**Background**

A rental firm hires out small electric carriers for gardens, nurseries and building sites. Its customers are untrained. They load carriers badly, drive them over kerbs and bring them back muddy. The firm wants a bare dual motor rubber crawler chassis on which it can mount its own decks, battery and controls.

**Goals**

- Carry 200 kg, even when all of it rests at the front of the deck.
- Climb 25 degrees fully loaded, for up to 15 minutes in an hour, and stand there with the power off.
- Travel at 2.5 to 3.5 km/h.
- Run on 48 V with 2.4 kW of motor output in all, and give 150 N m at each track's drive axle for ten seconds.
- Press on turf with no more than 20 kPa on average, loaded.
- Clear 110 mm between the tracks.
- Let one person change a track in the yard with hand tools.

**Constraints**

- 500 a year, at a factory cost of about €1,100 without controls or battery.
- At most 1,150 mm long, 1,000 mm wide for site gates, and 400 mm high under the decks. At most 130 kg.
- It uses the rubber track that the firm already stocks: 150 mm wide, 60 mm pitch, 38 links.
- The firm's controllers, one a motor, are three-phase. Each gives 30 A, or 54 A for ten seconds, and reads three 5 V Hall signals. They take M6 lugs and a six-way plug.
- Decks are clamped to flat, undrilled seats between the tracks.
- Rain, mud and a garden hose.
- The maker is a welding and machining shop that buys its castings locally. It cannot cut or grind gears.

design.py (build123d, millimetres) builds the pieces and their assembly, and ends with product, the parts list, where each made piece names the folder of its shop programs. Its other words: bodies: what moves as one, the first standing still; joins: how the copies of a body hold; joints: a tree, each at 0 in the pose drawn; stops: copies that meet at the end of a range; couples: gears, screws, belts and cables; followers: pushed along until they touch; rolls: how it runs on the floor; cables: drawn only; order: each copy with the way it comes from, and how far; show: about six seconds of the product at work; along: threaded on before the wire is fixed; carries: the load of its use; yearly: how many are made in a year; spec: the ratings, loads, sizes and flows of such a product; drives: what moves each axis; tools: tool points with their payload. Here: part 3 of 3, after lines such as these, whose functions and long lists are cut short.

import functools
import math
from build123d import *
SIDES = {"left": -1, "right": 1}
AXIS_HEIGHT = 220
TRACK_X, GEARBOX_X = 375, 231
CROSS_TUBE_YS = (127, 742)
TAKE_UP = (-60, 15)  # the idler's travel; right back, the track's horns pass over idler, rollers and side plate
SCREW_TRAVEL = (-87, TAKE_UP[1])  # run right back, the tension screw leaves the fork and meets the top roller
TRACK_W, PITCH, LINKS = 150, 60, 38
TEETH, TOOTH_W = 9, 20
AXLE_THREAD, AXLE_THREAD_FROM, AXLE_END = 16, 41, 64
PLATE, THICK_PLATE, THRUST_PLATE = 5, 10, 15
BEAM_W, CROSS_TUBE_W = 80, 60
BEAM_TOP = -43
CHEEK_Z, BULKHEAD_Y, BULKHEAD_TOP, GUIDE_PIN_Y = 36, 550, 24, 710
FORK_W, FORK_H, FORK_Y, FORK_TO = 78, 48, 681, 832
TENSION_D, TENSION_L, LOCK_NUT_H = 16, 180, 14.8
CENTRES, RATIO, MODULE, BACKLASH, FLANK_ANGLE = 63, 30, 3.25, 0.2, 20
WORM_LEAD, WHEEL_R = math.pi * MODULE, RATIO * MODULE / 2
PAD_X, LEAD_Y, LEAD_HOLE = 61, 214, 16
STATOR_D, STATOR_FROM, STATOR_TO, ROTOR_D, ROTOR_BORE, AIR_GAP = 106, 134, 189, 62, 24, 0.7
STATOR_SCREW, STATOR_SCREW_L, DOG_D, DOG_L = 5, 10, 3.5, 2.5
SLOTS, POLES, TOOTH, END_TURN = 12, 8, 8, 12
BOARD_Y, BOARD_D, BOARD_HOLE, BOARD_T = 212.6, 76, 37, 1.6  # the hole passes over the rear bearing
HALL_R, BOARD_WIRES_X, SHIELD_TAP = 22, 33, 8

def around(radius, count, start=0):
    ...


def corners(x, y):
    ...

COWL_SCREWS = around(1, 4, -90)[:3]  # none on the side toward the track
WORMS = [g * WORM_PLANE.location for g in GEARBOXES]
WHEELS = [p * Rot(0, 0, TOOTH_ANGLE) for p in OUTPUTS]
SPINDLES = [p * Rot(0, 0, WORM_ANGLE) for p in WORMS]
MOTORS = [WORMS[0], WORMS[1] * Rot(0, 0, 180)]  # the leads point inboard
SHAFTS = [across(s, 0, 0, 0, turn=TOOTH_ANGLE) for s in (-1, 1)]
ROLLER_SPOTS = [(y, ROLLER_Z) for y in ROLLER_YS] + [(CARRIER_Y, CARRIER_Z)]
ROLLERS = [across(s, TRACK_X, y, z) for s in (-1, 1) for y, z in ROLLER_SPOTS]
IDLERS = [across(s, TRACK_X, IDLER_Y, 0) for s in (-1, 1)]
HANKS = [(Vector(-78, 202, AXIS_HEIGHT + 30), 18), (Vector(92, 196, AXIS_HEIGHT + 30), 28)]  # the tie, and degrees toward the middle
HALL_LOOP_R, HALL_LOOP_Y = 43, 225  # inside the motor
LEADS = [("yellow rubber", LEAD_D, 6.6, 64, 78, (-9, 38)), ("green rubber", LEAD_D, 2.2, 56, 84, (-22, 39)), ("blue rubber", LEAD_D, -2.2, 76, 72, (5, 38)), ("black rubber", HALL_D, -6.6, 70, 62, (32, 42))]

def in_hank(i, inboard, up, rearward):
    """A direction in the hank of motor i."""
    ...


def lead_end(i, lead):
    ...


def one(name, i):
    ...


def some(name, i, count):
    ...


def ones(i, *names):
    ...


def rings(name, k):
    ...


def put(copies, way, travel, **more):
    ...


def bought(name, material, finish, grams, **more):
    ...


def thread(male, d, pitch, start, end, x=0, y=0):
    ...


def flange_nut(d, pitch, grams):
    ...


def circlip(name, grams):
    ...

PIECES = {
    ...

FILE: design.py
    "Worm circlip": circlip("shaft circlip DIN 471 20 x 1.2, groove 19 x 1.3", 1.3),
    "Fan circlip": circlip("shaft circlip DIN 471 12 x 1, groove 11.5 x 1.1", 0.5),
    "Wave washer": bought("wave spring washer for bearing 6202, 34.6 x 29 x 0.4, free height 3, 60 N", "spring steel", "bright steel", 0.9, flexible=True),
    "Sleeve key": bought("parallel key DIN6885 A 8 x 7 x 50, steel C45", "steel C45", "bright steel", 21),
    "Sprocket key": bought("parallel key DIN6885 A 8 x 7 x 32, steel C45", "steel C45", "bright steel", 13),
    "Wheel key": bought("parallel key DIN6885 A 8 x 7 x 25, steel C45", "steel C45", "bright steel", 10),
    "Rotor key": bought("parallel key DIN6885 A 8 x 7 x 32, steel C45", "steel C45", "bright steel", 13),
    "Motor key": bought("parallel key DIN6885 A 6 x 6 x 28, steel C45", "steel C45", "bright steel", 7.5),
    "Axle nut": flange_nut(16, 2, 52),
    "Guide pin nut": flange_nut(12, 1.75, 22),
    "Flange bearing nut": flange_nut(10, 1.5, 12),
    "Tension screw": {"bought": f"ISO4017 M{TENSION_D}x{TENSION_L}"},
    "Lock nut": {"bought": f"ISO4032 M{TENSION_D}"},
    # Serrated nuts lock themselves. The threads from here on go in with thread locker, those of the fan cover with a nylon patch.
    "Foot washer": {"bought": "ISO7089 M8", "finish": "blackened steel"},
    "Stator screw": bought("set screw with dog point ISO 4028 M5 x 10", "steel, 45H", "zinc steel", 1, threads=[thread(True, STATOR_SCREW, 0.8, 0, DOG_L - STATOR_SCREW_L)]),
    "End bolt": {"bought": "ISO4017 M10x30", "finish": "blackened steel"},
    "Flange bearing bolt": {"bought": "ISO4762 M10x35", "finish": "blackened steel"},
    "Foot screw": {"bought": "ISO4762 M8x30", "finish": "blackened steel"},
    "Cover screw": {"bought": "ISO4762 M6x16"},
    "Flange screw": {"bought": "ISO4762 M6x20"},
    "Tie screw": bought("motor tie screw M5 x 130, socket head, class 8.8", "steel, class 8.8", "zinc steel", 21, threads=[thread(True, 5, 0.8, -108, -130)]),
    "Motor stud": {"bought": "ISO4026 M8x30", "finish": "blackened steel"},
    "Motor nut": {"bought": "ISO4032 M8", "finish": "blackened steel"},
    "Fan cover screw": {"bought": "ISO7045 M4x8"},
    "Board screw": {"bought": "ISO7045 M3x8"},
    "Lead boot": bought("strain relief boot, hole 16, cable 11", "rubber EPDM", "black rubber", 6),
    "Ring terminal": bought("crimp tube lug M6 for 6 mm2 wire", "tinned copper", "tin", 2.1),
    "Hall plug": bought("6-way 2.8 mm cable plug with latch, for Hall sensors", "PA6", "white plastic", 5),
    "Cable tie": bought("cable tie 3.6 x 140, nylon, 180 N", "PA6", "white plastic", 0.5, flexible=True),
}

X, Y, Z = Vector(1, 0, 0), Vector(0, 1, 0), Vector(0, 0, 1)
ROLL = -X  # a wheel that turns about this rolls forward
PER_SIDE = len(ROLLER_SPOTS)
bodies, joins, joints, couples, followers, stops, drives, cables = {"frame": []}, [], [], [], [], [], [], []


def hinge(name, on, copies, point, axis, **more):
    bodies[name] = copies
    joints.append({"name": name, "type": "hinge", "on": on, "moves": name, "at": list(point), "axis": list(axis), **more})


def screw(name, on, copy, point, axis, travel, **more):
    """An M16 screw or nut that a spanner moves so many millimetres along this axis."""
    bodies[name] = [copy]
    joints.append({"name": name, "type": "screw", "on": on, "moves": name, "at": list(point), "axis": list(axis), "pitch": 2, "range": [180 * end for end in travel], **more})


def turned_x(place):
    """The way that a placed piece's keyway opens."""
    return (place * Pos(1, 0, 0)).position - place.position


def wheel_on_axle(name, wheel, k, on, spot, out):
    """A roller or idler on its two bearings; the steps that build it aside."""
    axle = one("Roller axle", k)
    inners, outers, clips, spacers = (some(part, k, 2) for part in ("Wheel bearing inner ring", "Wheel bearing outer ring", "Hub circlip", "Axle spacer"))
    hinge(name, on, [wheel, *outers, *clips], spot.position, ROLL)
    joins.extend([[wheel, r, "press"] for r in outers] + [[wheel, c, "snap"] for c in clips])
    return {"group": name, "steps": [{"put": [wheel]}, put([inners[0], outers[0]], -out, 45), put([inners[1], outers[1]], out, 45), put(clips[0], -out, 45), put(clips[1], out, 45),
                                     put(axle, out, 110), *[put(spacer, way, 45) for spacer, way in zip(spacers, (-out, out))]]}


def gearbox_steps(i):
    worm_axis = WORMS[i].position
    return [
        {"group": f"wheel {i + 1}", "steps": [{"put": [one("Output sleeve", i)]}, put(one("Wheel key", i), turned_x(WHEELS[i]), 15), put(one("Worm wheel", i), X, 80),
                                              put(one("Wheel circlip", i), X, 50), put(rings("Output", 2 * i), -X, 45), put(rings("Output", 2 * i + 1), X, 45)]},
        {"group": f"cover {i + 1}", "steps": [{"put": [one("Side cover", i)]}, put(one("Cover O-ring", i), -X, 25)]},
        {"group": f"flange {i + 1}", "steps": [{"put": [one("Input flange", i)]}, put(one("Flange O-ring", i), -Y, 15), put(one("Input seal", i), Y, 35)]},
        {"group": f"gearbox {i + 1}", "steps": [
            {"put": [one("Gearbox housing", i)]}, put(f"@wheel {i + 1}", X, 120), put(f"@cover {i + 1}", X, 45), put(some("Cover screw", i, 8), X, 35),
            put(one("Output seal", 2 * i), -X, 20), put(one("Output seal", 2 * i + 1), X, 20),
            put(one("Worm", i), Y, 145, lead=WORM_LEAD, at=list(worm_axis)), put(one("Worm shim", i), -Y, 35), put(rings("Thrust", i), -Y, 35), put(one("Worm circlip", i), -Y, 20),
            put(one("Thrust circlip", i), -Y, 20), put(one("End cap", i), -Y, 15), put(rings("Input", i), Y, 50), put(f"@flange {i + 1}", Y, 40), put(some("Flange screw", i, 4), Y, 45),
            # Before the breather goes in, 0.25 litre of synthetic worm gear oil, ISO VG 320, is metered through its hole: the worm dips into it.
            put(one("Plug washer", i), Z, 15), put(one("Oil plug", i), Z, 25)]}]


def motor_steps(i, out):
    radial = [Vector(x, 0, -y) * -out.X for x, y in COWL_SCREWS]
    return [
        {"group": f"rotor {i + 1}", "steps": [
            {"put": [one("Motor shaft", i)]}, put(one("Rotor key", i), turned_x(SPINDLES[i]), 15), put(one("Rotor", i), Y, 135), put(one("Sensor magnet", i), Y, 65),
            put(rings("Front", i), -Y, 70), put(rings("Rear", i), Y, 45)]},  # both bearings are pressed on by their inner rings
        {"group": f"shield {i + 1}", "steps": [
            {"put": [one("Rear shield", i)]}, put(one("Rear seal", i), Y, 15), put(one("Wave washer", i), -Y, 30), put(one("Hall board", i), -Y, 10), put(some("Board screw", i, 3), -Y, 15)]},
        {"group": f"motor {i + 1}", "steps": [
            {"put": [one("Motor body", i)]}, put(one("Stator screw", i), -out, 20), put(ones(i, "Stator", "Windings"), -Y, 100), put(one("Lead boot", i), -out, 25), put(f"@rotor {i + 1}", -Y, 160),
            # The front shield goes on warm; the rear one slides over its bearing. Both get sealant on their joint faces, and so does the joint with the gearbox.
            put(one("Front shield", i), -Y, 70), put(f"@shield {i + 1}", Y, 60), put(some("Tie screw", i, 4), Y, 165), put(one("Fan", i), Y, 25), put(one("Fan circlip", i), Y, 10),
            put(one("Fan cover", i), Y, 45), *[put(screw, way, 15) for screw, way in zip(some("Fan cover screw", i, 3), radial)],
            put(one("Motor key", i), turned_x(SPINDLES[i]), 15), put(some("Motor stud", i, 4), -Y, 60)]},
        {"group": f"drive {i + 1}", "steps": [
            {"put": [f"@gearbox {i + 1}"]}, put(f"@motor {i + 1}", Y, 50),
            *[{"put": [nut], "path": [[0, -9, 0], [math.copysign(40, x), 0, 0]]} for nut, (x, _) in zip(some("Motor nut", i, 4), corners(1, 1))]]}]


def lead_way(i, k):
    """From the windings or the Hall board, out through the boot, and once round the hank to its terminal or plug."""
    _, _, layer, rear, front, _ = LEADS[k]
    y, z = around(3.2, 4, 135)[k]
    links = STATOR_TO + END_TURN
    slack = [((x, y, HALL_LOOP_Y), (-y, x, 0)) for x, y in around(HALL_LOOP_R, 8)[3:]]  # enough to draw the rear shield off and lay it aside
    starts = [[((37.5, 0, links), (-0.2, 0, 1))], [((38, -16, links), (-0.4, 0.7, 1))], [((38, 16, links), (-0.4, -0.7, 1))],
              [((0, BOARD_WIRES_X, BOARD_Y), (0, 0, 1)), *slack, ((35, -9, LEAD_Y + 8), (0, 1, -0.3))]]
    inside = [*starts[k], ((PAD_X - 13, y, LEAD_Y + z), (1, 0, 0)), ((PAD_X + 27, y, LEAD_Y + z), (1, 0, 0))]
    points = [((MOTORS[i] * Pos(*p)).position, (MOTORS[i] * Pos(*way)).position - MOTORS[i].position) for p, way in inside]
    for (inboard, rearward), way in [((-4.6, 0), (0, 1)), ((-9, rear - 17), (-0.1, 1)), ((6, rear), (1, 0)), ((20, rear - 17), (-0.1, -1)), ((4.6, 0), (0, -1)),
                                     ((14, 17 - front), (0.1, -1)), ((0, -front), (-1, 0)), ((-15, 17 - front), (0.1, 1)), ((0, 0), (0, 1))]:
        points.append((HANKS[i][0] + in_hank(i, inboard, layer, rearward), in_hank(i, way[0], 0, way[1])))
    end = lead_end(i, LEADS[k])
    return [["frame", list(p), list(way.normalized())] for p, way in points + [(end.origin, end.z_dir)]]


welding, fitting = [], []

for i, (side, s) in enumerate(SIDES.items()):
    out, track, motor, slide = X * s, f"{side} track", f"{side} motor", f"{side} tension"
    beam, cap, inner_plate, outer_plate, bulkhead, shelf = ones(i, "Side beam", "Beam cap", "Inner side plate", "Outer side plate", "Bulkhead", "Gearbox shelf")
    legs, (tension_screw, lock_nut), idler_k = some("Fork leg", i, 2), ones(i, "Tension screw", "Lock nut"), 2 * PER_SIDE + i

    # MIG fillet welds, in a jig whose dummy axles hold the side plates 80.2 apart
    joins += [[a, b, "weld"] for a, b in [(beam, inner_plate), (beam, outer_plate), (bulkhead, inner_plate), (bulkhead, outer_plate), (inner_plate, "Cross tube-1"),
                                          (inner_plate, "Cross tube-2"), (shelf, "Cross tube-1"), (shelf, inner_plate), (shelf, one("Gearbox lip", i)),
                                          (cap, beam), (cap, inner_plate), (cap, outer_plate), *[(one("Fork back", i), leg) for leg in legs]]]
    joins += [[one(a, i), one(b, i), how] for a, b, how in [
        ("Output sleeve", "Worm wheel", "press"), ("Output sleeve", "Wheel circlip", "snap"), ("Worm", "Input bearing inner ring", "press"), ("Worm", "Thrust bearing inner ring", "press"),
        ("Worm", "Worm circlip", "snap"), ("Gearbox housing", "Thrust circlip", "snap"),
        ("Gearbox housing", "End cap", "press"), ("Input flange", "Input seal", "press"), ("Motor body", "Stator", "press"), ("Motor body", "Lead boot", "snap"),
        ("Motor shaft", "Rotor", "press"), ("Motor shaft", "Sensor magnet", "glue"), ("Motor shaft", "Front bearing inner ring", "press"), ("Motor shaft", "Rear bearing inner ring", "press"),
        ("Motor shaft", "Fan circlip", "snap"), ("Front shield", "Front bearing outer ring", "press"), ("Rear shield", "Rear seal", "press")]]
    for k, holder in enumerate(ones(i, "Gearbox housing", "Side cover")):
        joins += [[one("Output sleeve", i), one("Output bearing inner ring", 2 * i + k), "press"], [holder, one("Output bearing outer ring", 2 * i + k), "press"], [holder, one("Output seal", 2 * i + k), "press"]]

    hinge(track, "frame", ones(i, "Sprocket", "Drive shaft", "Sleeve key", "Sprocket key", "Shaft spacer", "Output sleeve", "Wheel key", "Worm wheel", "Wheel circlip", "Flange bearing inner ring")
          + some("End washer", i, 2) + some("End bolt", i, 2) + some("Output bearing inner ring", i, 2), (s * TRACK_X, 0, AXIS_HEIGHT), ROLL)
    hinge(motor, "frame", ones(i, "Worm", "Worm shim", "Worm circlip", "Motor shaft", "Motor key", "Rotor key", "Rotor", "Sensor magnet", "Fan", "Fan circlip", *[f"{b} bearing inner ring" for b in ("Input", "Thrust", "Front", "Rear")]),
          WORMS[i].position, Y)

    # To tension: slacken the idler's two nuts, run the lock nut back, turn the screw until the top run sags 10 to 15 mm, and tighten all three.
    fork, screw_axis = f"{side} fork", (s * TRACK_X, BULKHEAD_Y, AXIS_HEIGHT)
    bodies[fork] = ones(i, "Fork back", "Guide pin") + legs + some("Guide pin nut", i, 2) + [one("Roller axle", idler_k)] + some("Axle spacer", idler_k, 2) + some("Wheel bearing inner ring", idler_k, 2)
    slackened = {f"{side} {which} idler nut": 180 for which in ("inner", "outer")}
    joints.append({"name": slide, "type": "slide", "on": "frame", "moves": fork, "at": list(IDLERS[i].position), "axis": list(Y), "range": list(TAKE_UP), "after": slackened,
                   "holds_by": [some("Axle nut", idler_k, 2)[1], outer_plate]})
    for name, nut, way in zip(slackened, some("Axle nut", idler_k, 2), (-out, out)):
        screw(name, fork, nut, IDLERS[i].position, way, (0, AXLE_END - BEAM_W / 2 - PLATE), comes_out=True)
    run_back = BULKHEAD_Y - LOCK_NUT_H - FORK_Y + TENSION_L
    screw(f"{side} tension screw", "frame", tension_screw, screw_axis, Y, SCREW_TRAVEL, after={**slackened, f"{side} lock nut": 180 * (TAKE_UP[1] + 1)})
    screw(f"{side} lock nut", f"{side} tension screw", lock_nut, screw_axis, -Y, (0, run_back))
    followers.append({"joint": slide, "between": [one("Fork back", i), tension_screw], "toward": -1})  # no spring: the track's pull, or a hand, keeps the fork on the screw's tip
    stops += [{"joint": slide, "at": end, "between": [copy, inner_plate]} for end, copy in zip(TAKE_UP, (one("Roller axle", idler_k), one("Guide pin", i)))]
    couples += [{"follows": motor, "drive": track, "ratio": -RATIO, "between": ones(i, "Worm", "Worm wheel")},
                {"follows": f"{side} idler", "drive": track, "between": ones(i, "Sprocket", "Idler"), "belt": one("Track cores", i)}]
    # Rated is for 20 minutes in an hour, which the oil's heat limits; level ground asks a fifth of it, and may go on without end.
    drives.append({"joint": track, "by": ones(i, "Stator", "Rotor"), "rated": 84, "peak": 150, "speed": 570, "brake": False})
    cables += [{"d": lead[1], "finish": lead[0], "through": lead_way(i, k)} for k, lead in enumerate(LEADS)]

    welding += [{"group": f"{side} side", "steps": [{"put": [beam]}, put(cap, -Y, 20), put(bulkhead, Z, 20), put(inner_plate, -out, 20), put(outer_plate, out, 20)]}]
    fitting += [{"group": f"{side} fork", "steps": [{"put": [one("Fork back", i)]}, put(legs[0], -out, 15), put(legs[1], out, 15)]},
                put(f"@{side} fork", Y, 170), put(one("Guide pin", i), out, 130),
                {"group": f"{side} screw", "steps": [{"put": [tension_screw]}, put(lock_nut, Y, TENSION_L)]}, put(f"@{side} screw", -Y, 160),
                wheel_on_axle(f"{side} idler", one("Idler", i), idler_k, fork, IDLERS[i], out), put(f"@{side} idler", Y, 130)]
    for k in range(i * PER_SIDE, (i + 1) * PER_SIDE):
        name = f"{side} roller {k % PER_SIDE + 1}"
        fitting += [wheel_on_axle(name, one("Roller", k), k, "frame", ROLLERS[k], out), put(f"@{name}", Z if ROLLER_SPOTS[k % PER_SIDE][1] > 0 else -Z, 90)]
        couples.append({"follows": name, "drive": track, "between": [one("Sprocket", i), one("Roller", k)], "belt": one("Track rubber", i)})
    for k, way in enumerate((-out, out)):
        fitting.append(put([some("Axle nut", n, 2)[k] for n in (*range(i * PER_SIDE, (i + 1) * PER_SIDE), idler_k)] + [some("Guide pin nut", i, 2)[k]], way, 30))
    fitting += [
        put(ones(i, "Flange bearing housing", "Flange bearing outer ring", "Flange bearing inner ring"), -out, 20), put(some("Flange bearing bolt", i, 4), out, 45),
        put(some("Flange bearing nut", i, 4), -out, 20), put(one("Drive shaft", i), out, 170), put(one("Shaft spacer", i), -out, 130), put(ones(i, "Sleeve key", "Sprocket key"), turned_x(SHAFTS[i]), 80),
        *gearbox_steps(i), *motor_steps(i, out), {"put": [f"@drive {i + 1}"], "path": [list(out * -130), [0, 0, 200]]}, put(one("Sprocket", i), out, 60),
        *[put(one(name, 2 * i + k), way, 40) for k, way in enumerate((-out, out)) for name in ("End washer", "End bolt")],
        # The end bolt has set the gearbox along its shaft. The flanged bearing's screws are drawn up after the feet, once it has found the shaft's line:
        # the driver goes through the sprocket's windows, and the serrated nuts hold themselves.
        *[put(some(name, n, 2), way, 40) for n, way in ((i, -Y), (i + 2, -Z)) for name in ("Foot washer", "Foot screw")],
        put(some("Ring terminal", i, 3) + [one("Hall plug", i)], Z, 100), {"put": [one("Cable tie", i)], "in_place": "tied"},
        {"put": ones(i, "Track rubber", "Track cores"), "in_place": "wound"}]  # the endless band is hooked on the sprocket and pushed over the drawn-back idler and the rollers

order = [*welding, {"put": ["@left side"]}, put(["Cross tube-1", "Cross tube-2"], X, 30), put("@right side", X, 30),
         put(["Gearbox shelf-1", "Gearbox shelf-2"], -Y, 30), put(["Gearbox lip-1", "Gearbox lip-2"], -Y, 30), *fitting]

product = {
    "name": "Dual motor rubber crawler chassis",
    "yearly": 500,
    "pieces": PIECES,
    "bodies": bodies,
    "joins": joins,
    "joints": joints,
    "stops": stops,
    "couples": couples,
    "followers": followers,
    "rolls": {"along": list(Y), "wheels": []},  # it runs on its tracks, and steers by the difference of their speeds
    "drives": drives,
    "tools": [{"on": "Cross tube-2", "at": [0, CROSS_TUBE_YS[1], AXIS_HEIGHT + BEAM_TOP], "payload_kg": 200}],  # the buyer's deck lies on both tubes; here the front one takes its whole load
    "carries": [{"on": ["Cross tube-1", "Cross tube-2"], "newtons": 2000}],
    # The chassis is sold without battery, fuse, controllers, guards and stop button, so each lead ends at its terminal or plug.
    # 48 V rail: from the buyer's controller, one a motor, 30 A rated and 54 A for the ten seconds of a peak, by the yellow, green and blue leads
    # (6 mm2, insulated for 150 C, 70 A) with their crimped tube lugs, to the windings.
    # 5 V rail: from the same controller, 20 mA, by the black five-core lead and its six-way plug to the Hall board, whose three signals return by it.
    # The fan turns with the motor's shaft. The brakes are still to be added: the worm holds at rest by friction, but may creep, and does not hold while it runs. So the buyer's stop button must drop
    # a changeover contactor, which takes each motor off the 48 V and shorts its three leads; the motors then brake it to a crawl, at which the worms lock.
    "cables": cables,
    "order": order,
    "show": [{"move": {"left track": 360 * turns, "right track": 360 * turns, "roll": TEETH * PITCH * turns}, "seconds": 2} for turns in (1, -0.5, 0)],
    "spec": {"grams": 120000, "size": [1035, 900, 352], "volts": 48, "watts": 2400, "loads": [{"joint": drive["joint"], "newton_metres": drive["peak"]} for drive in drives]},
}
